We supply switches to makers of small hoists, motorised covers and machine tools, whose operators jog a motor one way or the other and must have it stop when they let go. We need a single-pole, centre-off toggle switch with screw terminals for their control panels.

1. Pushing the lever toward one end joins the middle (common) terminal to the terminal at the other end. Released, it returns unaided to within 2° of upright, with both circuits open.
2. Rating: 15 A at 125 V AC, 10 A at 250 V AC, motors up to 3/4 hp; 25,000 operations under load.
3. Insulation test at 1,000 V between live parts and anything that a hand or the earthed panel touches.
4. Existing panels have a 12.7 mm hole with a key 1.57 mm wide, at one end of the lever's travel. The mounting thread is 15/32-32 UNS-2A with a keyway 1.82 mm wide and 0.97 mm deep. Panels are up to 6 mm thick, and the stand-out must be adjustable. Fitters tighten behind with a 9/16 in spanner and in front by hand; the front fixing must hide the hole.
5. Space behind the panel: 34 x 20 mm, and 30 mm deep at the furthest-forward setting.
6. The lever stands 15 to 20 mm above the mounting thread, moves at least 12° each way and needs no more than 10 N at its end.
7. It survives 100 N at the lever's end, along and across its travel, and 30 N sideways on an end terminal.
8. Terminal screws are #6-32, to suit customers' wire ends and spares.
9. Use is indoors and dry; no sealing is needed.
10. Volume: 200,000 a year.

The maker is a wiring-device firm with moulding, presswork, turning, die casting, cold heading, plating and assembly lines, and the usual suppliers of springs, contacts, fasteners, insulation and wound parts.

The designer's answer:

**1. What the brief settles**

The switch rests in the middle, so a spring must centre the lever, and the contacts must open with it. The current path has to carry 15 A continuously; I aim for at least 3 mm² of solid metal, or 5 A/mm². The panel holds the mounting bushing, so a load on the lever goes into the panel and not through the switch's body. A load on a terminal does go through the body.

**2. One spring and a rocking contact**

- An over-centre snap mechanism breaks an arc faster, but it rests at the ends of its travel, where this switch must not stay.
- Two miniature 15 A snap switches under the lever do not fit: side by side they are 2 x 10.3 = 20.6 mm wide, against 20 mm, before any housing.
- A flexing common blade needs about 0.3 x 10 mm for 3 mm². With 13 mm of free length and 1.6 mm of travel, it is stressed to 1.5 x 110,000 x 0.3 x 1.6 / 13² = 470 MPa before any overtravel. That is near the limit of hard bronze, in metal that also runs warm, and the lever still needs a return spring.

I choose a rigid contact that rocks in a yoke. A sprung plunger on the lever's lower end presses on its ramps. One spring then centres the lever, closes the contacts and opens them again. The price is a slow make and break, so the contacts have silver-tin-oxide faces.

**3. Ramps that close, then send the lever back**

The rocking contact is 0.8 x 4.6 mm brass strip. Two 35° ramps hold the plunger in the middle. Ears 7.8 mm long keep the contact level until the plunger's thrust passes their ends; it then tips by 16.6°. It closes at about 6.3° of lever travel, and the lever stops at 14.5°.

The plunger finishes on a 62° ramp. At full throw this lies 62 − 16.6 − 14.5 = 31° from square to the plunger's thrust. The friction angle of greased nylon is about 9° at a coefficient of 0.15, so the plunger slides back.

The contact gap is 1.6 mm on each side. The ears' two necks give 2 x 1.9 x 0.8 = 3.04 mm².

**4. Spring inside the lever, nylon round it**

The spring has 18 active coils of 0.45 mm wire, 2.3 mm outside. Its rate is 80,000 x 0.45⁴ / (8 x 1.85³ x 18) = 3.6 N/mm. Fitted at 13.4 mm from 14.9 mm free, it gives 5.3 N; about 2.2 mm more at full throw gives 13 N.

It sits in a bore in the lever's stem. The plunger is a nylon cup over that stem, so neither spring nor lever touches live metal. Stem and bore taper alike at 0.6° a side, and keep about 0.2 mm of diametral clearance at full throw.

**5. Metal where the hand pushes**

With 100 N across the travel, the lever's 5.0 mm neck, 22.3 mm below its end, sees 100 x 22.3 / 12.3 mm³ = 180 MPa. That rules out plastic, and suits drawn free-cutting brass.

The bushing is brass too. Its mouth flares from 7.7 to 9.0 mm and stops the lever's flank. Behind the keyway this leaves a 0.5 mm wall at the mouth, which I would not give to brittle phenolic. The thread is 11.8 mm long: 6 mm of panel, 2 mm each for nut and ring, and the rest for chamfer, run-out and adjustment.

**6. A body that does not loosen its own joints**

The base is phenolic, because it stands heat beside the arc. Phenolic also shrinks with age, so no electrical joint is clamped through it. Each rivet through the floor has a 3.2 mm shoulder, as long as the floor is thick there, and the strips are clamped against that shoulder.

A 0.6 mm steel saddle carries the bushing and grips the base with four bent legs. A top plate closes the ends that the saddle leaves open. Under it, a 0.5 mm vulcanised fibre sheet separates the arc from the cover. Steel and bushing are earthed through the panel.

**7. Making 200,000 a year**

- Base: moulded in one piece, in a two-part tool that parts at the ledge under the skirts. All recesses open along the pull; the contact room and the skirts' recesses have 0.6° of draft. The skirts' recesses are held to 19.3 to 19.4 mm long at the ledge, and the saddle to 19.20 to 19.25 mm, so it always enters and strays at most 0.1 mm from the middle.
- Plunger: moulded in PTFE-lubricated flame-retardant nylon without glass fibre, gated at its open end, away from the sliding faces.
- Saddle and top plate: pressed from DC01 steel and zinc plated. The saddle's legs stay straight until assembly.
- Yoke, rocking contact and terminals: progressive dies, in C260 brass that bends without cracking. Yoke and contact are silver plated.
- Terminals: 1.0 mm strip with a 1.0 mm extruded collar, for 2.0 / 0.794 = 2.5 pitches of thread.
- Bushing: turned and milled from C260, because its spigot is swaged. Lever: turned from C360. Both are nickel plated.
- Centre rivet: cold headed copper with hollow ends.
- Pivot pin: 2.0 mm steel, hardened, with a knurl that grips the bushing.
- Hex nut and face ring: cold formed brass, tapped and nickel plated.
- Insulating sheet: cut with a steel-rule die.
- Spring: coiled from music wire with closed ends.

Bought: three #6-32 x 1/4 binding-head brass screws, and four bimetal contact rivets with 4 mm heads.

**8. Assembly from two ends**

1. Put the terminals under the base, the fixed contacts and centre rivet in from above, then the yoke. Set the rivets.
2. Rivet the tips into the rocking contact, grease its ramps and ears, and lay it in the yoke.
3. Separately, swage the bushing into the saddle, insert the lever and press in the pin. Add the greased spring and plunger; the grease holds them.
4. Lay the insulating sheet and top plate on the base.
5. Lower the head, press it home against the spring and bend the legs under the base.
6. Run in the screws, test, and pack with the loose nut and ring.

**9. Check against the brief**

1. Function: met by geometry. Angle of return: to be tested. I estimate 1.2° at nominal sizes. With the saddle off centre and the plunger's bore at its largest, a 19.0 mm saddle would miss, at about 2.25°. At 19.2 mm its pivot strays 0.1 mm less in the 16.6 mm down to the plunger's nose, or 0.35°, which leaves 2.25 − 0.35 = 1.9°; both circuits are still open there. Samples at the worst limits must show the return, as my estimate is not good to 0.1°. Open circuits on release: missed, as a lever snapped free may swing on until the opposite contact grazes.
2. Rating and life: to be tested. The ears' necks carry 15 / 3.04 = 4.9 A/mm², with no margin for scatter. Their heating must be worked out before release, and necks and ears widened if it is too high.
3. 1,000 V: to be tested. The raised tip's rivet is 1.7 mm in a straight line from the top plate, with the 0.5 mm sheet between. The ramp is about 1.5 mm from the stem, with nylon between.
4. Mounting: met. Nut, 6 mm panel and ring take 10 mm of the 11.8 mm thread; less two 0.5 mm chamfers, 0.8 mm is left to adjust the stand-out. The keyway is 1.82 mm wide and 0.97 mm deep from the thread's basic diameter, and the nut is 14.3 mm across flats, for the 9/16 in spanner. The ring hides the hole even with the bushing against its side, but then bears there on only about 0.2 mm.
5. Space: met, at 30.4 mm over the end screws, 16.5 mm wide over the nut's corners and about 27 mm deep with the nut at the bushing's foot.
6. Lever: height met, 17.6 mm; travel met, 14.5° each way. Force to be tested: I estimate 5 to 7 N greased.
7. Strength: to be tested. At the stop, 100 N becomes 100 x 24.4 / 7.7 = 320 N, and on one side it lands behind the keyway, where the thin wall's stress is still to be worked out. Across the travel, the 2.0 mm pin takes 100 x 24.4 = 2,440 N·mm; I must also calculate its bending and the pressure on its seats in the bushing before release. For 30 N on an end terminal I estimate a margin of only 1.3 in the saddle's boss.
8. Screws: met, #6-32 in all three terminals.
9. Indoor use: met; there are no seals.
10. Volume: to be confirmed. The processes suit it, but the capacity of the lines is not checked.

Trade-offs, of which I do not accept the second and third as they stand:

- The mechanism depends on its grease. With a plunger of plain nylon, dry at a friction of 0.3, the lever might need 23 N, and above about 0.35 it might wedge. A hoist could then run on, so the plunger is of PTFE-lubricated flame-retardant nylon, at about 0.2 dry, and ungreased samples must still send the lever back. It costs more.
- A lever snapped free overshoots, and the slicker plunger lets it swing further. At the worst limits the opposite contact may graze, which samples must show. That could jerk a hoist the wrong way, so the rocking contact and the yoke's cradles must be reshaped to keep that side open through the overshoot, still send the lever back and leave the raised tip as far from the top plate as now. Greased samples with this plunger must prove it.
- With every tolerance against it, the plunger bottoms just before the lever's stop. A 100 N push would then go through the contact into the base, and not into the panel. The stem and the plunger's cup must be shortened until the lever always stops first, and the angle of return estimated anew.
- The terminals should be tightened to no more than 0.8 N·m, an estimate to be tested; the instructions must say so.

The model that follows still lacks the reshaped contact and cradles and the shorter stem and cup, and I will not release it without them.

design.py (build123d, millimetres) builds the pieces and their assembly, and ends with product, the parts list, where each made piece names the folder of its shop programs. Its other words: bodies: what moves as one, the first standing still; joins: how the copies of a body hold; joints: a tree, each at 0 in the pose drawn; holds_by: the pair that keeps a setting, or hand, or load; stops: copies that meet at the end of a range; followers: pushed along until they touch; springs: their two ends; order: each copy with the way it comes from, and how far; show: about six seconds of the product at work; stands: false if it is held, hung or bolted down; mounted: what a wall, door or bench holds; set: formed after fitting; beside: lies by the product; yearly: how many are made in a year; spec: the ratings, loads, sizes and flows of such a product; turn: leaves its place by turning.

FILE: design.py
"""Single-pole toggle switch, (on)-off-(on), 15 A, with screw terminals, hex nut and knurled face ring."""
from math import pi, radians, sin, sqrt, tan

from build123d import *


# Base, from its underside
BASE_L, BASE_W, BASE_H, BASE_R = 28.8, 16.1, 13.9, 4.0
DRAFT = 0.6
PLAY = 0.15  # round a stamping in its seat
RECESS_L, RECESS_Y, LEDGE = 19.4, 6.95, 2.1  # the skirts lie in these recesses
NOTCH_W, NOTCH_H = 3.3, 1.9  # the legs are clinched into these notches
NOTCH_Y = 5.5
CHANNEL_W, END_CHANNEL, MID_CHANNEL = 5.2, 1.5, 0.7  # channels keep the terminals from turning
ROOM_L, ROOM_W, ROOM_R, FLOOR = 26.2, 10.4, 2.5, 3.4
POCKET_FLOOR = 2.1  # a pocket keys the yoke
CONTACT_X = 8.8

# Insulating sheet between the contact room and the cover
LINER_T, LINER_W, LINER_SLOT_L, LINER_SLOT_W = 0.5, 11.2, 10.4, 5.8

# Top plate and saddle
SHEET, SHEET_BEND = 0.6, 0.3
PLATE_L, PLATE_W, PLATE_R = 28.8, 15.9, 4.2
PLATE_SLOT_L, PLATE_SLOT_W = 14.0, 10.0  # its rim stands back behind the insulating sheet
DIMPLE_X, DIMPLE_D, DIMPLE_H = 12.1, 1.8, 0.4
SADDLE_L, SADDLE_W, SKIRT_H = 19.2, 15.4, 12.5
LEG_X, LEG_W = 6.2, 2.4
LEG_REACH = 2.0
BOSS_BLEND_D, BOSS_D, BOSS_TOP_D, BOSS_H = 13.55, 12.8, 11.5, 1.3  # at the middle of the sheet
BOSS_HOLE, KEY_W, KEY_X = 9.9, 1.7, 4.4  # two keys in the hole enter the slots of the bushing's spigot

# Bushing: 15/32-32 UNS-2A with the keyway for a 12.7 mm keyed panel hole
THREAD_D, THREAD_PITCH, BUSH_H = 11.91, 0.794, 11.8
BUSH_D = THREAD_D - 0.08  # crests and flanks lie this far under basic size, and are within class 2A when plated
KEYWAY_W, KEYWAY_DEPTH = 1.82, 0.97
BUSH_CHAMFER = 0.5
MOUTH_D, THROAT_D, THROAT_DEPTH = 9.0, 7.7, 2.4  # the flare lies along the lever's flank at full throw
WAIST_D, WAIST_H = 6.7, 2.4
SPIGOT_D, SPIGOT_BORE, SWAGE_D, SWAGE_BORE, SWAGE_H = 9.8, 8.6, 10.8, 9.1, 0.5
PIVOT_DEPTH = 6.8  # below the mouth
PIN_D, PIN_L, PIN_CHAMFER, PIN_KNURL_D, PIN_KNURL_L = 2.0, 9.6, 0.15, 2.14, 1.6
PIN_HOLE, PIN_HOLE_END = 2.05, 4.5  # the pin goes in from the back and ends blind in the front wall

# Lever, from its pivot
BAT_D, NECK_D, BAT_H, BAT_R = 6.0, 5.0, 17.6, 2.6
BALL_D, BALL_UNDER = 6.5, 2.0
STEM_D, STEM_L, STEM_CHAMFER = 3.5, 12.7, 0.15  # the plunger slides on this stem, which tapers with the draft of its bore
BORE_D, BORE_DEPTH = 2.45, 10.9  # for the spring
PIVOT_HOLE = 2.1
THROW, MAKE = 14.5, 6.3  # degrees each way to the stop, and until the contact closes

# Plunger, a cup that shrouds the stem, and spring
PLUNGER_D, PLUNGER_L, PLUNGER_NOSE_R, PLUNGER_BORE, PLUNGER_FLOOR = 5.2, 11.9, 1.7, 3.7, 1.4
SPRING_D, SPRING_WIRE, SPRING_COILS, SPRING_FREE = 2.3, 0.45, 18, 14.9

# Terminals of half-hard strip, and their screws: #6-32 UNC, binding head
LUG_T, LUG_BEND = 1.0, 0.8
NECK_W, LUG_REACH = 4.9, 4.4
FOOT_W, FOOT_BACK, FOOT_FRONT, FOOT_R = 7.4, 2.3, 2.1, 2.8  # the wide foot passes the screw's torque to the base
LUG_W, LUG_SHOULDER, LUG_DROP, LUG_R = 7.4, 2.2, 8.8, 1.2
SCREW_DROP = 5.2
COLLAR_H = 1.0
SCREW_D, SCREW_PITCH, SCREW_L, SCREW_POINT = 3.505, 0.794, 6.35, 0.4
HEAD_D, HEAD_SIDE, HEAD_H, HEAD_R, SLOT_W, SLOT_DEPTH = 7.1, 1.4, 2.0, 0.35, 1.1, 1.0
SLOT_ANGLES = (20, 40, 20)

# Yoke, rocking contact and rivets
STRIP, STRIP_BEND = 0.8, 0.65
YOKE_T, YOKE_BEND, YOKE_L, YOKE_W, YOKE_H = 0.6, 0.5, 10.5, 8.2, 5.0
YOKE_WAIST_L, YOKE_WAIST_W = 8.0, 4.4  # the yoke's floor stands back from the fixed contacts
CRADLE_H, CRADLE_W, CRADLE_R = 1.75, 8.0, 0.15  # the ears rock in these cradles
ROCKER_L, ROCKER_W, TIP_X = 23.0, 4.6, 9.3
EAR_L, EAR_W, EAR_NECK, EAR_SPAN = 7.8, 1.9, 1.9, 9.8  # long ears keep the contact level until the plunger is well off centre
TROUGH_X = 1.3  # at the middle of the strip
CENTRING_RAMP, RETURN_RAMP, BACK_SLOPE = (2.1, 35), (4.1, 62), (2.7, -38)  # length and angle from the trough to the wing
TILT = 16.6  # degrees each way
CONTACT_D, CONTACT_H, CROWN, RIM_R = 4.0, 1.0, 0.4, 0.2
TIP_SHANK, TIP_HOLE, TIP_TAIL_D = 2.0, 2.1, 2.9
SHOULDER_D, FLOOR_HOLE = 3.2, 3.3  # the rivets clamp yoke and terminals against their shoulders, and not through the phenolic
RIVET_D, RIVET_HOLE, TAIL_D, TAIL_H, TAIL_BORE, TAIL_SINK = 2.4, 2.5, 3.4, 0.4, 1.6, 0.3  # semi-tubular

# Hex nut and face ring: 15/32-32 UNS-2B
NUT_AF, NUT_H, NUT_SINK, NUT_BEVEL = 14.3, 2.0, 0.15, 20  # for a 9/16 spanner
RING_D, RING_H, RING_CHAMFER = 14.4, 2.0, 0.25
KNURLS, KNURL_DEPTH = 56, 0.15
NUT_AT, RING_AT = (-15, 93), (5, 74)

# Heights in the product
BASE_Z = LUG_DROP - MID_CHANNEL
PLATE_Z = BASE_Z + BASE_H
SADDLE_Z = PLATE_Z + SHEET
BUSH_Z = SADDLE_Z + SHEET + BOSS_H
PIVOT_Z = BUSH_Z + BUSH_H - PIVOT_DEPTH
ROCKER_Z = BASE_Z + POCKET_FLOOR + CRADLE_H
NOSE_X = PLUNGER_D / 2 - (PLUNGER_L - PLUNGER_NOSE_R) * tan(radians(DRAFT)) - PLUNGER_NOSE_R
NOSE_LIFT = (NOSE_X - TROUGH_X + (PLUNGER_NOSE_R + STRIP / 2) * tan(radians(CENTRING_RAMP[1] / 2))) * tan(radians(CENTRING_RAMP[1]))
PLUNGER_Z = ROCKER_Z + STRIP + NOSE_LIFT  # the nose seats on both centring ramps, clear of the trough
SPRING_Z = PLUNGER_Z + PLUNGER_FLOOR
SPRING_FITTED = PIVOT_Z - STEM_L + BORE_DEPTH - SPRING_Z
PLUNGE = SPRING_FITTED - BORE_DEPTH  # until the plunger's floor meets the stem

# Worked-out sizes
LEG_DROP = SHEET + BASE_H - NOTCH_H  # from the saddle's underside to the roof of the notches
LEVER_H = PIVOT_DEPTH + BAT_H
RAMPS = (CENTRING_RAMP, RETURN_RAMP, BACK_SLOPE)
WING_H = sum(length * sin(radians(angle)) for length, angle in RAMPS)
BALL_OVER = sqrt(BALL_D**2 - NECK_D**2) / 2
STEM_END_D = STEM_D - 2 * (STEM_L - BALL_UNDER) * tan(radians(DRAFT))
BALL_FLAT_D = sqrt(BALL_D**2 - 4 * BALL_UNDER**2)
SPIGOT_L = 1.5  # before it is swaged
TAIL_L = TAIL_H * (TAIL_D**2 - TAIL_BORE**2) / (RIVET_D**2 - TAIL_BORE**2)  # before it is rolled over
LEG_L = LEG_DROP + SHEET - SKIRT_H + LEG_REACH - (2 - pi / 2) * (SHEET_BEND + SHEET / 2)  # before it is clinched
NUT_CORNER = NUT_AF / sqrt(3)
NUT_DROP = (NUT_CORNER - NUT_AF / 2) * tan(radians(NUT_BEVEL))
TERMINAL_SEATS = [Pos(-CONTACT_X, 0, END_CHANNEL) * Rot(Z=180), Pos(0, 0, MID_CHANNEL) * Rot(Z=-90), Pos(CONTACT_X, 0, END_CHANNEL)]
SCREW_SEAT = Pos(LUG_REACH, 0, -SCREW_DROP) * Rot(Y=90)
UP = (Align.CENTER, Align.CENTER, Align.MIN)
DOWN = (Align.CENTER, Align.CENTER, Align.MAX)


def bent_strip(middle_line, thickness, bend_radius):
    """The side view of a strip that is bent along its middle line."""
    with BuildSketch() as side:
        with BuildLine():
            FilletPolyline(middle_line, radius=bend_radius + thickness / 2)
        trace(line_width=thickness)
    return side.sketch


def foot_outline(play=0):
    """The plan of a terminal's foot, about its rivet."""
    with BuildSketch() as foot:
        with Locations((-FOOT_BACK - play, 0)):
            Rectangle(FOOT_BACK + FOOT_FRONT + 2 * play, FOOT_W + 2 * play, align=(Align.MIN, Align.CENTER))
        fillet(foot.vertices().group_by(Axis.X)[0], FOOT_R)
        fillet(foot.vertices().group_by(Axis.X)[-1], LUG_T / 2)
    return foot.sketch


def make_base():
    with BuildPart() as base:
        for height in (BASE_H - LEDGE, -LEDGE):
            with BuildSketch(Plane.XY.offset(LEDGE)):
                RectangleRounded(BASE_L, BASE_W, BASE_R)
            extrude(amount=height, taper=DRAFT)
        # recesses for the skirts
        with BuildSketch(Plane.XY.offset(LEDGE)):
            with GridLocations(0, BASE_W, 1, 2):
                Rectangle(RECESS_L, BASE_W - 2 * RECESS_Y)
        extrude(amount=BASE_H - LEDGE, taper=-DRAFT, mode=Mode.SUBTRACT)
        # contact room, the rebate for the insulating sheet and the yoke's pocket
        with BuildSketch(Plane.XY.offset(BASE_H - LINER_T)):
            RectangleRounded(ROOM_L, ROOM_W, ROOM_R)
        extrude(amount=FLOOR - BASE_H + LINER_T, taper=DRAFT, mode=Mode.SUBTRACT)
        with BuildSketch(Plane.XY.offset(BASE_H)):
            RectangleRounded(ROOM_L, LINER_W + 2 * PLAY, ROOM_R)
        extrude(amount=-LINER_T, mode=Mode.SUBTRACT)
        with BuildSketch(Plane.XY.offset(POCKET_FLOOR)):
            Rectangle(YOKE_L + 2 * PLAY, YOKE_W + 2 * PLAY)
        extrude(amount=FLOOR - POCKET_FLOOR, taper=-DRAFT, mode=Mode.SUBTRACT)
        # notches for the legs
        with BuildSketch(Plane.YZ):
            Polygon((NOTCH_Y, 0), (BASE_W, 0), (BASE_W, LEDGE), (RECESS_Y, LEDGE), (RECESS_Y - SHEET_BEND, NOTCH_H),
                    (NOTCH_Y, NOTCH_H), align=None)
            mirror(about=Plane.YZ)
        notches = extrude(amount=NOTCH_W / 2, both=True, mode=Mode.PRIVATE)
        with GridLocations(2 * LEG_X, 0, 2, 1):
            add(notches, mode=Mode.SUBTRACT)
        # a seat, a channel and a rivet hole for each terminal
        for place in TERMINAL_SEATS:
            with BuildSketch(place):
                add(foot_outline(PLAY))
                Rectangle(BASE_W, CHANNEL_W, align=(Align.MIN, Align.CENTER))
            extrude(amount=-END_CHANNEL, taper=-DRAFT, mode=Mode.SUBTRACT)
            with Locations(place):
                Hole(FLOOR_HOLE / 2)
    return base.part


def make_insulating_sheet():
    with BuildPart() as sheet:
        with BuildSketch():
            RectangleRounded(ROOM_L - 2 * PLAY, LINER_W, ROOM_R)
            SlotOverall(LINER_SLOT_L, LINER_SLOT_W, mode=Mode.SUBTRACT)
        extrude(amount=LINER_T)
    return sheet.part


def make_top_plate():
    with BuildPart() as dimple:
        Cone(DIMPLE_D / 2, DIMPLE_D / 2 - DIMPLE_H, DIMPLE_H, align=UP)
        fillet(dimple.edges().sort_by(Axis.Z)[-1], SHEET)
    with BuildPart() as plate:
        with BuildSketch() as plan:
            RectangleRounded(PLATE_L, PLATE_W, PLATE_R)
            # the saddle's skirts pass through these notches, and locate the plate
            with GridLocations(0, PLATE_W, 1, 2):
                Rectangle(RECESS_L, PLATE_W - SADDLE_W + 2 * (SHEET + SHEET_BEND), mode=Mode.SUBTRACT)
            fillet(plan.vertices().filter_by(lambda v: abs(abs(v.X) - RECESS_L / 2) < 0.01), SHEET / 2)
            SlotOverall(PLATE_SLOT_L, PLATE_SLOT_W, mode=Mode.SUBTRACT)
        extrude(amount=SHEET)
        # a raised dimple at each end
        for z, mode in ((SHEET, Mode.ADD), (0, Mode.SUBTRACT)):
            with Locations((-DIMPLE_X, 0, z), (DIMPLE_X, 0, z)):
                add(dimple.part, mode=mode)
    return plate.part


def boss_section():
    """Half the section of the saddle's boss, from the axis out to the flat."""
    top = SHEET / 2
    return bent_strip([(0, top + BOSS_H), (BOSS_TOP_D / 2, top + BOSS_H), (BOSS_D / 2, top), (BOSS_BLEND_D / 2, top)], SHEET, SHEET_BEND)


def keyed_hole():
    with BuildSketch() as hole:
        Circle(BOSS_HOLE / 2)
        with PolarLocations(KEY_X, 2):
            Rectangle(KEY_W, KEY_W, align=(Align.MIN, Align.CENTER), mode=Mode.SUBTRACT)
    return hole.sketch


def make_saddle(clinched=True):
    y, top, hem, knee = (SADDLE_W - SHEET) / 2, SHEET / 2, SHEET - SKIRT_H, -LEG_DROP - SHEET / 2
    with BuildPart() as saddle:
        with BuildSketch(Plane.YZ):
            add(bent_strip([(-y, hem), (-y, top), (y, top), (y, hem)], SHEET, SHEET_BEND))
        extrude(amount=SADDLE_L / 2, both=True)
        for x in (-LEG_X, LEG_X):
            with BuildSketch(Plane.YZ.offset(x)):
                if clinched:
                    add(bent_strip([(y, hem), (y, knee), (SADDLE_W / 2 - LEG_REACH, knee)], SHEET, SHEET_BEND))
                else:
                    with Locations((y, hem)):
                        Rectangle(SHEET, LEG_L, align=(Align.CENTER, Align.MAX))
                mirror(about=Plane.YZ)
            extrude(amount=LEG_W / 2, both=True)
        fillet(saddle.edges().filter_by(Axis.Y).filter_by(lambda edge: abs(edge.center().Z - hem) < 0.01), SHEET / 2)
        # the raised boss round the bushing
        Hole(BOSS_BLEND_D / 2)
        with BuildSketch(Plane.XZ):
            add(boss_section())
        revolve()
        extrude(keyed_hole(), 2 * BOSS_H, mode=Mode.SUBTRACT)
    return saddle.part


def make_bushing(swaged=True):
    r, pivot = BUSH_D / 2, BUSH_H - PIVOT_DEPTH
    if swaged:
        tail = [(SPIGOT_BORE / 2, -SHEET), (SWAGE_BORE / 2, -SHEET - SWAGE_H), (SWAGE_D / 2, -SHEET - SWAGE_H), (SWAGE_D / 2, -SHEET),
                (SPIGOT_D / 2, -SHEET)]
    else:
        tail = [(SPIGOT_BORE / 2, -SPIGOT_L), (SPIGOT_D / 2, -SPIGOT_L)]
    with BuildPart() as bushing:
        with BuildSketch(Plane.XZ):
            Polygon(*tail, (SPIGOT_D / 2, 0), (r - BUSH_CHAMFER, 0), (r, BUSH_CHAMFER), (r, BUSH_H - BUSH_CHAMFER),
                    (r - BUSH_CHAMFER, BUSH_H), (MOUTH_D / 2, BUSH_H), (THROAT_D / 2, BUSH_H - THROAT_DEPTH),
                    (WAIST_D / 2, pivot + WAIST_H / 2), (WAIST_D / 2, pivot - WAIST_H / 2), (SPIGOT_BORE / 2, 0), align=None)
        revolve()
        Box(THREAD_D, KEYWAY_W, SPIGOT_L, align=DOWN, mode=Mode.SUBTRACT)  # slots for the saddle's keys
        with Locations((-THREAD_D / 2, 0, 0)):
            Box(2 * KEYWAY_DEPTH, KEYWAY_W, BUSH_H, align=UP, mode=Mode.SUBTRACT)
        with BuildSketch(Plane.XZ.offset(PIN_HOLE_END)):
            with Locations((0, pivot)):
                Circle(PIN_HOLE / 2)
        extrude(amount=-THREAD_D, mode=Mode.SUBTRACT)
    return bushing.part


def make_lever():
    with BuildPart() as lever:
        with BuildSketch(Plane.XZ):
            with BuildLine():
                Polyline((BAT_D / 2 - BAT_R, LEVER_H), (0, LEVER_H), (0, -STEM_L), (STEM_END_D / 2, -STEM_L), (STEM_D / 2, -BALL_UNDER),
                         (BALL_FLAT_D / 2, -BALL_UNDER))
                RadiusArc((BALL_FLAT_D / 2, -BALL_UNDER), (NECK_D / 2, BALL_OVER), -BALL_D / 2)
                Line((NECK_D / 2, BALL_OVER), (BAT_D / 2, LEVER_H - BAT_R))
                RadiusArc((BAT_D / 2, LEVER_H - BAT_R), (BAT_D / 2 - BAT_R, LEVER_H), -BAT_R)
            make_face()
        revolve()
        chamfer(lever.edges().sort_by(Axis.Z)[0], STEM_CHAMFER)
        with Locations((0, 0, -STEM_L)):
            Cylinder(BORE_D / 2, BORE_DEPTH, align=UP, mode=Mode.SUBTRACT)
        with Locations(Plane.XZ):
            Hole(PIVOT_HOLE / 2)
    return lever.part


def make_pivot_pin():
    with BuildPart() as pin:
        Cylinder(PIN_D / 2, PIN_L, align=UP)
        with Locations((0, 0, PIN_L)):
            Cylinder(PIN_KNURL_D / 2, PIN_KNURL_L, align=DOWN)
        ends = pin.edges().filter_by(GeomType.CIRCLE).sort_by(Axis.Z)
        chamfer([ends[0], ends[-1]], PIN_CHAMFER)
    return pin.part


def make_plunger():
    with BuildPart() as plunger:
        with BuildSketch(Plane.XY.offset(PLUNGER_L)):
            Circle(PLUNGER_D / 2)
        extrude(amount=-PLUNGER_L, taper=DRAFT)
        fillet(plunger.edges().sort_by(Axis.Z)[0], PLUNGER_NOSE_R)
        with BuildSketch(Plane.XY.offset(PLUNGER_L)):
            Circle(PLUNGER_BORE / 2)
        extrude(amount=PLUNGER_FLOOR - PLUNGER_L, taper=DRAFT, mode=Mode.SUBTRACT)
    return plunger.part


def make_spring():
    with BuildPart() as spring:
        Cylinder(SPRING_D / 2, SPRING_FITTED, align=UP)
        Hole(SPRING_D / 2 - SPRING_WIRE)
    return spring.part


def make_terminal():
    middle = LUG_REACH - LUG_T / 2
    with BuildPart() as terminal:
        with BuildSketch(Plane.XZ):
            add(bent_strip([(0, -LUG_T / 2), (middle, -LUG_T / 2), (middle, -LUG_SHOULDER)], LUG_T, LUG_BEND))
        extrude(amount=NECK_W / 2, both=True)
        extrude(foot_outline(), -LUG_T)
        Hole(RIVET_HOLE / 2)
        with BuildSketch(Plane.YZ.offset(LUG_REACH)) as lug:
            with Locations((0, -LUG_SHOULDER)):
                Rectangle(LUG_W, LUG_DROP - LUG_SHOULDER, align=(Align.CENTER, Align.MAX))
            fillet(lug.vertices().group_by(Axis.Y)[0], LUG_R)
            fillet(lug.vertices().group_by(Axis.Y)[-1], LUG_T / 2)
        extrude(amount=-LUG_T)
        with Locations(SCREW_SEAT):
            Cylinder((SCREW_D + LUG_T) / 2, LUG_T + COLLAR_H, align=DOWN)
            Hole(SCREW_D / 2, LUG_T + COLLAR_H)
    return terminal.part


def make_screw():
    with BuildPart() as screw:
        with BuildSketch(Plane.XZ) as section:
            with BuildLine():
                Polyline((0, HEAD_H), (0, -SCREW_L), (SCREW_D / 2 - SCREW_POINT, -SCREW_L), (SCREW_D / 2, SCREW_POINT - SCREW_L),
                         (SCREW_D / 2, 0), (HEAD_D / 2, 0), (HEAD_D / 2, HEAD_SIDE))
                TangentArc((0, HEAD_H), (HEAD_D / 2, HEAD_SIDE), tangent=(1, 0))
            make_face()
            fillet(section.vertices().group_by(Axis.X)[-1], HEAD_R)
        revolve()
        with Locations((0, 0, HEAD_H)):
            Box(HEAD_D, SLOT_W, SLOT_DEPTH, align=DOWN, mode=Mode.SUBTRACT)
    return screw.part


def make_yoke():
    y = (YOKE_W - YOKE_T) / 2
    with BuildPart() as yoke:
        with BuildSketch(Plane.YZ):
            add(bent_strip([(-y, YOKE_H), (-y, YOKE_T / 2), (y, YOKE_T / 2), (y, YOKE_H)], YOKE_T, YOKE_BEND))
        extrude(amount=YOKE_L / 2, both=True)
        with BuildSketch(Plane.XZ):
            with Locations((0, CRADLE_H)):
                RectangleRounded(CRADLE_W, YOKE_H, CRADLE_R, align=(Align.CENTER, Align.MIN))
        extrude(amount=YOKE_W, both=True, mode=Mode.SUBTRACT)
        fillet(yoke.edges().filter_by(Axis.Y).group_by(Axis.Z)[-1], YOKE_T / 2)
        with BuildSketch():
            with PolarLocations(YOKE_WAIST_L / 2, 2):
                RectangleRounded(YOKE_L, YOKE_WAIST_W, YOKE_T, align=(Align.MIN, Align.CENTER))
        extrude(amount=YOKE_T, mode=Mode.SUBTRACT)
        Hole(RIVET_HOLE / 2)
    return yoke.part


def rocker_line():
    """The middle line of half the rocking contact, from the trough to the end of the wing."""
    points = [Vector(TROUGH_X, STRIP / 2)]
    for length, angle in RAMPS:
        points.append(points[-1] + Vector(length, 0).rotate(Axis.Z, angle))
    return [(p.X, p.Y) for p in points] + [(ROCKER_L / 2, points[-1].Y)]

def make_rocking_contact():
    half = rocker_line()
    with BuildPart() as rocker:
        with BuildSketch(Plane.XZ):
            add(bent_strip([(-x, z) for x, z in half[::-1]] + half, STRIP, STRIP_BEND))
        extrude(amount=ROCKER_W / 2, both=True)
        fillet(rocker.edges().filter_by(Axis.Z), ROCKER_W / 3)
        with BuildSketch():
            Rectangle(EAR_NECK, EAR_SPAN)
            with GridLocations(0, EAR_SPAN - EAR_W, 1, 2):
                Rectangle(EAR_L, EAR_W)
        extrude(amount=STRIP)
        with GridLocations(2 * TIP_X, 0, 2, 1):
            Hole(TIP_HOLE / 2)
    return rocker.part


def contact_head():
    """The crowned head of a contact rivet, standing on z = 0."""
    with BuildPart() as head:
        with BuildSketch(Plane.XZ) as section:
            with BuildLine():
                Polyline((0, CONTACT_H), (0, 0), (CONTACT_D / 2, 0), (CONTACT_D / 2, CONTACT_H - CROWN))
                TangentArc((0, CONTACT_H), (CONTACT_D / 2, CONTACT_H - CROWN), tangent=(1, 0))
            make_face()
            fillet(section.vertices().group_by(Axis.X)[-1], RIM_R)
        revolve()
    return head.part

def tubular_end(grip, rolled=True):
    """The end of a semi-tubular rivet, from its shoulder on z = 0 down through the strip that it grips."""
    diameter, length = (TAIL_D, TAIL_H) if rolled else (RIVET_D, TAIL_L)
    with BuildPart() as end:
        Cylinder(RIVET_D / 2, grip, align=DOWN)
        with Locations((0, 0, -grip)):
            Cylinder(diameter / 2, length, align=DOWN)
        with Locations((0, 0, TAIL_SINK - grip)):
            Cylinder(TAIL_BORE / 2, TAIL_SINK + length, align=DOWN, mode=Mode.SUBTRACT)
    return end.part


def make_fixed_contact():
    with BuildPart() as contact:
        add(contact_head())
        Cylinder(SHOULDER_D / 2, FLOOR - END_CHANNEL, align=DOWN)
        with Locations((0, 0, END_CHANNEL - FLOOR)):
            add(tubular_end(LUG_T))
    return contact.part


def make_contact_tip():
    with BuildPart() as tip:
        add(contact_head())
        Cylinder(TIP_SHANK / 2, STRIP, align=DOWN)
        with Locations((0, 0, -STRIP)):
            Cylinder(TIP_TAIL_D / 2, TAIL_H, align=DOWN)
    return tip.part


def make_centre_rivet(rolled=True):
    with BuildPart() as rivet:
        Cylinder(SHOULDER_D / 2, POCKET_FLOOR - MID_CHANNEL, align=DOWN)
        add(tubular_end(YOKE_T, rolled), rotation=(180, 0, 0))
        with Locations((0, 0, MID_CHANNEL - POCKET_FLOOR)):
            add(tubular_end(LUG_T, rolled))
    return rivet.part


def make_hex_nut():
    r = THREAD_D / 2
    with BuildPart() as nut:
        with BuildSketch(Plane.XZ):
            Polygon((r, NUT_SINK), (r + NUT_SINK, 0), (NUT_AF / 2, 0), (NUT_CORNER, NUT_DROP), (NUT_CORNER, NUT_H - NUT_DROP),
                    (NUT_AF / 2, NUT_H), (r + NUT_SINK, NUT_H), (r, NUT_H - NUT_SINK), align=None)
        revolve()
        with BuildSketch():
            RegularPolygon(NUT_CORNER, 6)
        extrude(amount=NUT_H, mode=Mode.INTERSECT)
    return nut.part


def make_face_ring():
    with BuildPart() as ring:
        Cylinder(RING_D / 2, RING_H, align=UP)
        chamfer(ring.edges().filter_by(GeomType.CIRCLE), RING_CHAMFER)
        Hole(THREAD_D / 2)
        chamfer(ring.edges().filter_by(GeomType.CIRCLE).sort_by(SortBy.RADIUS)[:2], NUT_SINK)
        with BuildSketch():
            with PolarLocations(RING_D / 2, KNURLS):
                RegularPolygon(KNURL_DEPTH, 4)
        extrude(amount=RING_H, mode=Mode.SUBTRACT)
    return ring.part


def panel_thread(male, length):
    return {"male": male, "d": THREAD_D, "pitch": THREAD_PITCH, "from": [0, 0, 0], "to": [0, 0, length]}


if __name__ == "__main__":
    on_base = Pos(0, 0, BASE_Z)
    terminal, screw, contact, tip = make_terminal(), make_screw(), make_fixed_contact(), make_contact_tip()
    assembly = Compound(children=[
        on_base * make_base(),  # Base-1
        *[on_base * seat * terminal for seat in TERMINAL_SEATS],  # Terminal
        *[on_base * seat * SCREW_SEAT * Rot(Z=angle) * screw for seat, angle in zip(TERMINAL_SEATS, SLOT_ANGLES)],  # Terminal screw
        *[on_base * Pos(x, 0, FLOOR) * contact for x in (-CONTACT_X, CONTACT_X)],  # Fixed contact
        on_base * Pos(0, 0, POCKET_FLOOR) * make_yoke(),  # Yoke-1
        on_base * Pos(0, 0, POCKET_FLOOR) * make_centre_rivet(),  # Centre rivet-1
        Pos(0, 0, ROCKER_Z) * make_rocking_contact(),  # Rocking contact-1
        *[Pos(x, 0, ROCKER_Z + WING_H) * Rot(X=180) * tip for x in (-TIP_X, TIP_X)],  # Contact tip
        Pos(0, 0, PLATE_Z - LINER_T) * make_insulating_sheet(),  # Insulating sheet-1
        Pos(0, 0, PLATE_Z) * make_top_plate(),  # Top plate-1
        Pos(0, 0, SADDLE_Z) * make_saddle(),  # Saddle-1
        Pos(0, 0, BUSH_Z) * make_bushing(),  # Bushing-1
        Pos(0, 0, PIVOT_Z) * make_lever(),  # Lever-1
        Pos(0, -PIN_HOLE_END, PIVOT_Z) * Rot(X=-90) * make_pivot_pin(),  # Pivot pin-1
        Pos(0, 0, SPRING_Z) * make_spring(),  # Spring-1
        Pos(0, 0, PLUNGER_Z) * make_plunger(),  # Plunger-1
        Pos(NUT_AT) * make_hex_nut(),  # Hex nut-1
        Pos(RING_AT) * make_face_ring(),  # Face ring-1
    ])

product = {
    "name": "Toggle switch",
    "yearly": 200000,
    "pieces": {
        "Base": {"folder": "base", "material": "bakelite", "finish": "black plastic"},
        "Insulating sheet": {"folder": "insulating_sheet", "material": "card", "finish": "dark grey card"},  # vulcanised fibre
        "Top plate": {"folder": "top_plate", "material": "steel DC01", "finish": "zinc steel"},
        "Saddle": {"folder": "saddle", "material": "steel DC01", "finish": "zinc steel", "set": True},
        "Bushing": {"folder": "bushing", "material": "brass C260", "finish": "nickel", "set": True,
                    "threads": [panel_thread(True, BUSH_H)]},
        "Lever": {"folder": "lever", "material": "brass C360", "finish": "nickel"},
        "Pivot pin": {"folder": "pivot_pin", "material": "bolt steel 23MnB4", "finish": "zinc steel"},
        "Spring": {"folder": "spring", "material": "spring steel", "finish": "steel"},
        "Plunger": {"folder": "plunger", "material": "PA6 V0", "finish": "white plastic"},  # PTFE-lubricated grade
        "Terminal": {"folder": "terminal", "material": "brass C260", "finish": "brass",
                     "threads": [{"male": False, "d": SCREW_D, "pitch": SCREW_PITCH, "from": [LUG_REACH, 0, -SCREW_DROP],
                                  "to": [LUG_REACH - LUG_T - COLLAR_H, 0, -SCREW_DROP]}]},
        "Terminal screw": {"bought": "slotted binding head screw #6-32 x 1/4", "material": "brass", "finish": "brass", "grams": 1.0,
                           "threads": [{"male": True, "d": SCREW_D, "pitch": SCREW_PITCH, "from": [0, 0, 0], "to": [0, 0, -SCREW_L]}]},
        "Yoke": {"folder": "yoke", "material": "brass C260", "finish": "silver"},
        "Rocking contact": {"folder": "rocking_contact", "material": "brass C260", "finish": "silver"},
        "Fixed contact": {"bought": "bimetal contact rivet 4 x 1, AgSnO2 face 0.4 thick on copper, stepped semi-tubular shank 3.2 / 2.4",
                          "material": "copper", "finish": "silver", "grams": 0.3, "set": True},
        "Contact tip": {"bought": "bimetal contact rivet 4 x 1, AgSnO2 face 0.4 thick on copper, shank 2",
                        "material": "copper", "finish": "silver", "grams": 0.15, "set": True},
        "Centre rivet": {"folder": "centre_rivet", "material": "copper", "finish": "copper", "set": True},
        "Hex nut": {"folder": "hex_nut", "material": "brass C260", "finish": "nickel", "threads": [panel_thread(False, NUT_H)]},
        "Face ring": {"folder": "face_ring", "material": "brass C260", "finish": "nickel", "threads": [panel_thread(False, RING_H)]},
    },
    "bodies": {"frame": ["Base-1"], "lever": ["Lever-1"], "plunger": ["Plunger-1"],
               "rocker": ["Rocking contact-1", "Contact tip-1", "Contact tip-2"]},
    "joins": [["Fixed contact-1", "Terminal-1", "stake"], ["Fixed contact-2", "Terminal-3", "stake"],
              ["Centre rivet-1", "Terminal-2", "stake"], ["Centre rivet-1", "Yoke-1", "stake"],
              ["Contact tip-1", "Rocking contact-1", "stake"], ["Contact tip-2", "Rocking contact-1", "stake"],
              ["Bushing-1", "Saddle-1", "stake"], ["Pivot pin-1", "Bushing-1", "press"],
              ["Saddle-1", "Base-1", "stake"]],  # the ends of its four legs are set under the roofs of the base's notches
    "joints": [
        {"name": "throw", "type": "hinge", "on": "frame", "moves": "lever", "at": [0, 0, PIVOT_Z], "axis": [0, 1, 0], "range": [-THROW, THROW],
         "holds_by": "hand"},
        # The plunger tips the rocking contact over one end of its ears, which lifts its middle, until a tip lands.
        {"name": "rock", "type": "turn-slide", "on": "frame", "moves": "rocker", "at": [0, 0, ROCKER_Z], "axis": [0, 0, 1], "about": [0, 1, 0],
         "range": {"turn": [-TILT, TILT], "slide": [0, EAR_L / 2 * tan(radians(TILT))]}},
        # Then the plunger climbs the ramp against the spring, which presses the contact shut and brings the lever back.
        {"name": "plunge", "type": "slide", "on": "lever", "moves": "plunger", "at": [0, 0, PLUNGER_Z], "axis": [0, 0, 1], "range": [0, PLUNGE]},
    ],
    "stops": [{"joint": "throw", "at": THROW, "between": ["Lever-1", "Bushing-1"]},
              {"joint": "throw", "at": -THROW, "between": ["Lever-1", "Bushing-1"]},
              {"joint": "rock.turn", "at": TILT, "between": ["Contact tip-2", "Fixed contact-2"]},
              {"joint": "rock.turn", "at": -TILT, "between": ["Contact tip-1", "Fixed contact-1"]}],
    "followers": [{"joint": "rock.slide", "between": ["Rocking contact-1", "Yoke-1"], "toward": -1},
                  {"joint": "plunge", "between": ["Plunger-1", "Rocking contact-1"], "toward": -1}],
    "springs": [{"copy": "Spring-1", "from": ["plunger", [0, 0, SPRING_Z]], "to": ["lever", [0, 0, SPRING_Z + SPRING_FITTED]]}],
    "order": [
        {"put": ["Base-1"]},
        {"put": ["Terminal-1", "Terminal-2", "Terminal-3"], "from": [0, 0, -1], "travel": 10},
        {"put": ["Fixed contact-1", "Fixed contact-2", "Centre rivet-1"], "from": [0, 0, 1], "travel": 20},
        {"put": ["Yoke-1"], "from": [0, 0, 1], "travel": 20},
        {"group": "contact", "steps": [{"put": ["Rocking contact-1"]},
                                       {"put": ["Contact tip-1", "Contact tip-2"], "from": [0, 0, -1], "travel": 10}]},
        {"put": ["@contact"], "from": [0, 0, 1], "travel": 20},
        {"put": ["Insulating sheet-1"], "from": [0, 0, 1], "travel": 10},
        {"put": ["Top plate-1"], "from": [0, 0, 1], "travel": 10},
        {"group": "head", "steps": [{"put": ["Saddle-1"]},
                                    {"put": ["Bushing-1"], "from": [0, 0, 1], "travel": 10},
                                    {"put": ["Lever-1"], "from": [0, 0, 1], "travel": 25},
                                    {"put": ["Pivot pin-1"], "from": [0, 1, 0], "travel": 15},
                                    {"put": ["Spring-1"], "from": [0, 0, -1], "travel": 25},
                                    {"put": ["Plunger-1"], "from": [0, 0, -1], "travel": 20}]},
        # Stem, ramps and cradles get synthetic switch grease, NLGI 2. It keeps spring and plunger on the lever while the head is lowered.
        {"put": ["@head"], "from": [0, 0, 1], "travel": 25},
        {"put": ["Terminal screw-1"], "from": [-1, 0, 0], "travel": 10},
        {"put": ["Terminal screw-2"], "from": [0, -1, 0], "travel": 10},
        {"put": ["Terminal screw-3"], "from": [1, 0, 0], "travel": 10},
        {"put": ["Hex nut-1", "Face ring-1"], "from": [0, 0, 1], "travel": 10},  # packed loose; the fitter screws them on
    ],
    "show": [step for way in (1, -1) for step in (
        {"move": {"throw": way * MAKE, "rock.turn": -way * TILT}, "seconds": 0.6}, {"move": {"throw": way * THROW}, "seconds": 1},
        {"move": {"throw": way * MAKE}, "seconds": 0.8}, {"move": {"throw": 0, "rock.turn": 0}, "seconds": 0.6})],
    # The panel is clamped on the bushing between nut and ring, and earths the lever and cover. The fuse belongs to the equipment.
    "stands": False, "mounted": ["Bushing-1"], "beside": ["Hex nut-1", "Face ring-1"],
    "spec": {"volts": 250, "watts": 2500, "mates": [["Bushing-1", "15/32-32"]],
             "loads": [{"joint": "throw", "newtons": 100},
                       {"on": "Lever-1", "newtons": 100, "way": [0, 1, 0], "at": [0, 0, PIVOT_Z + LEVER_H]},
                       {"on": "Terminal screw-3", "newtons": 30, "way": [-1, 0, 0]}]},
}
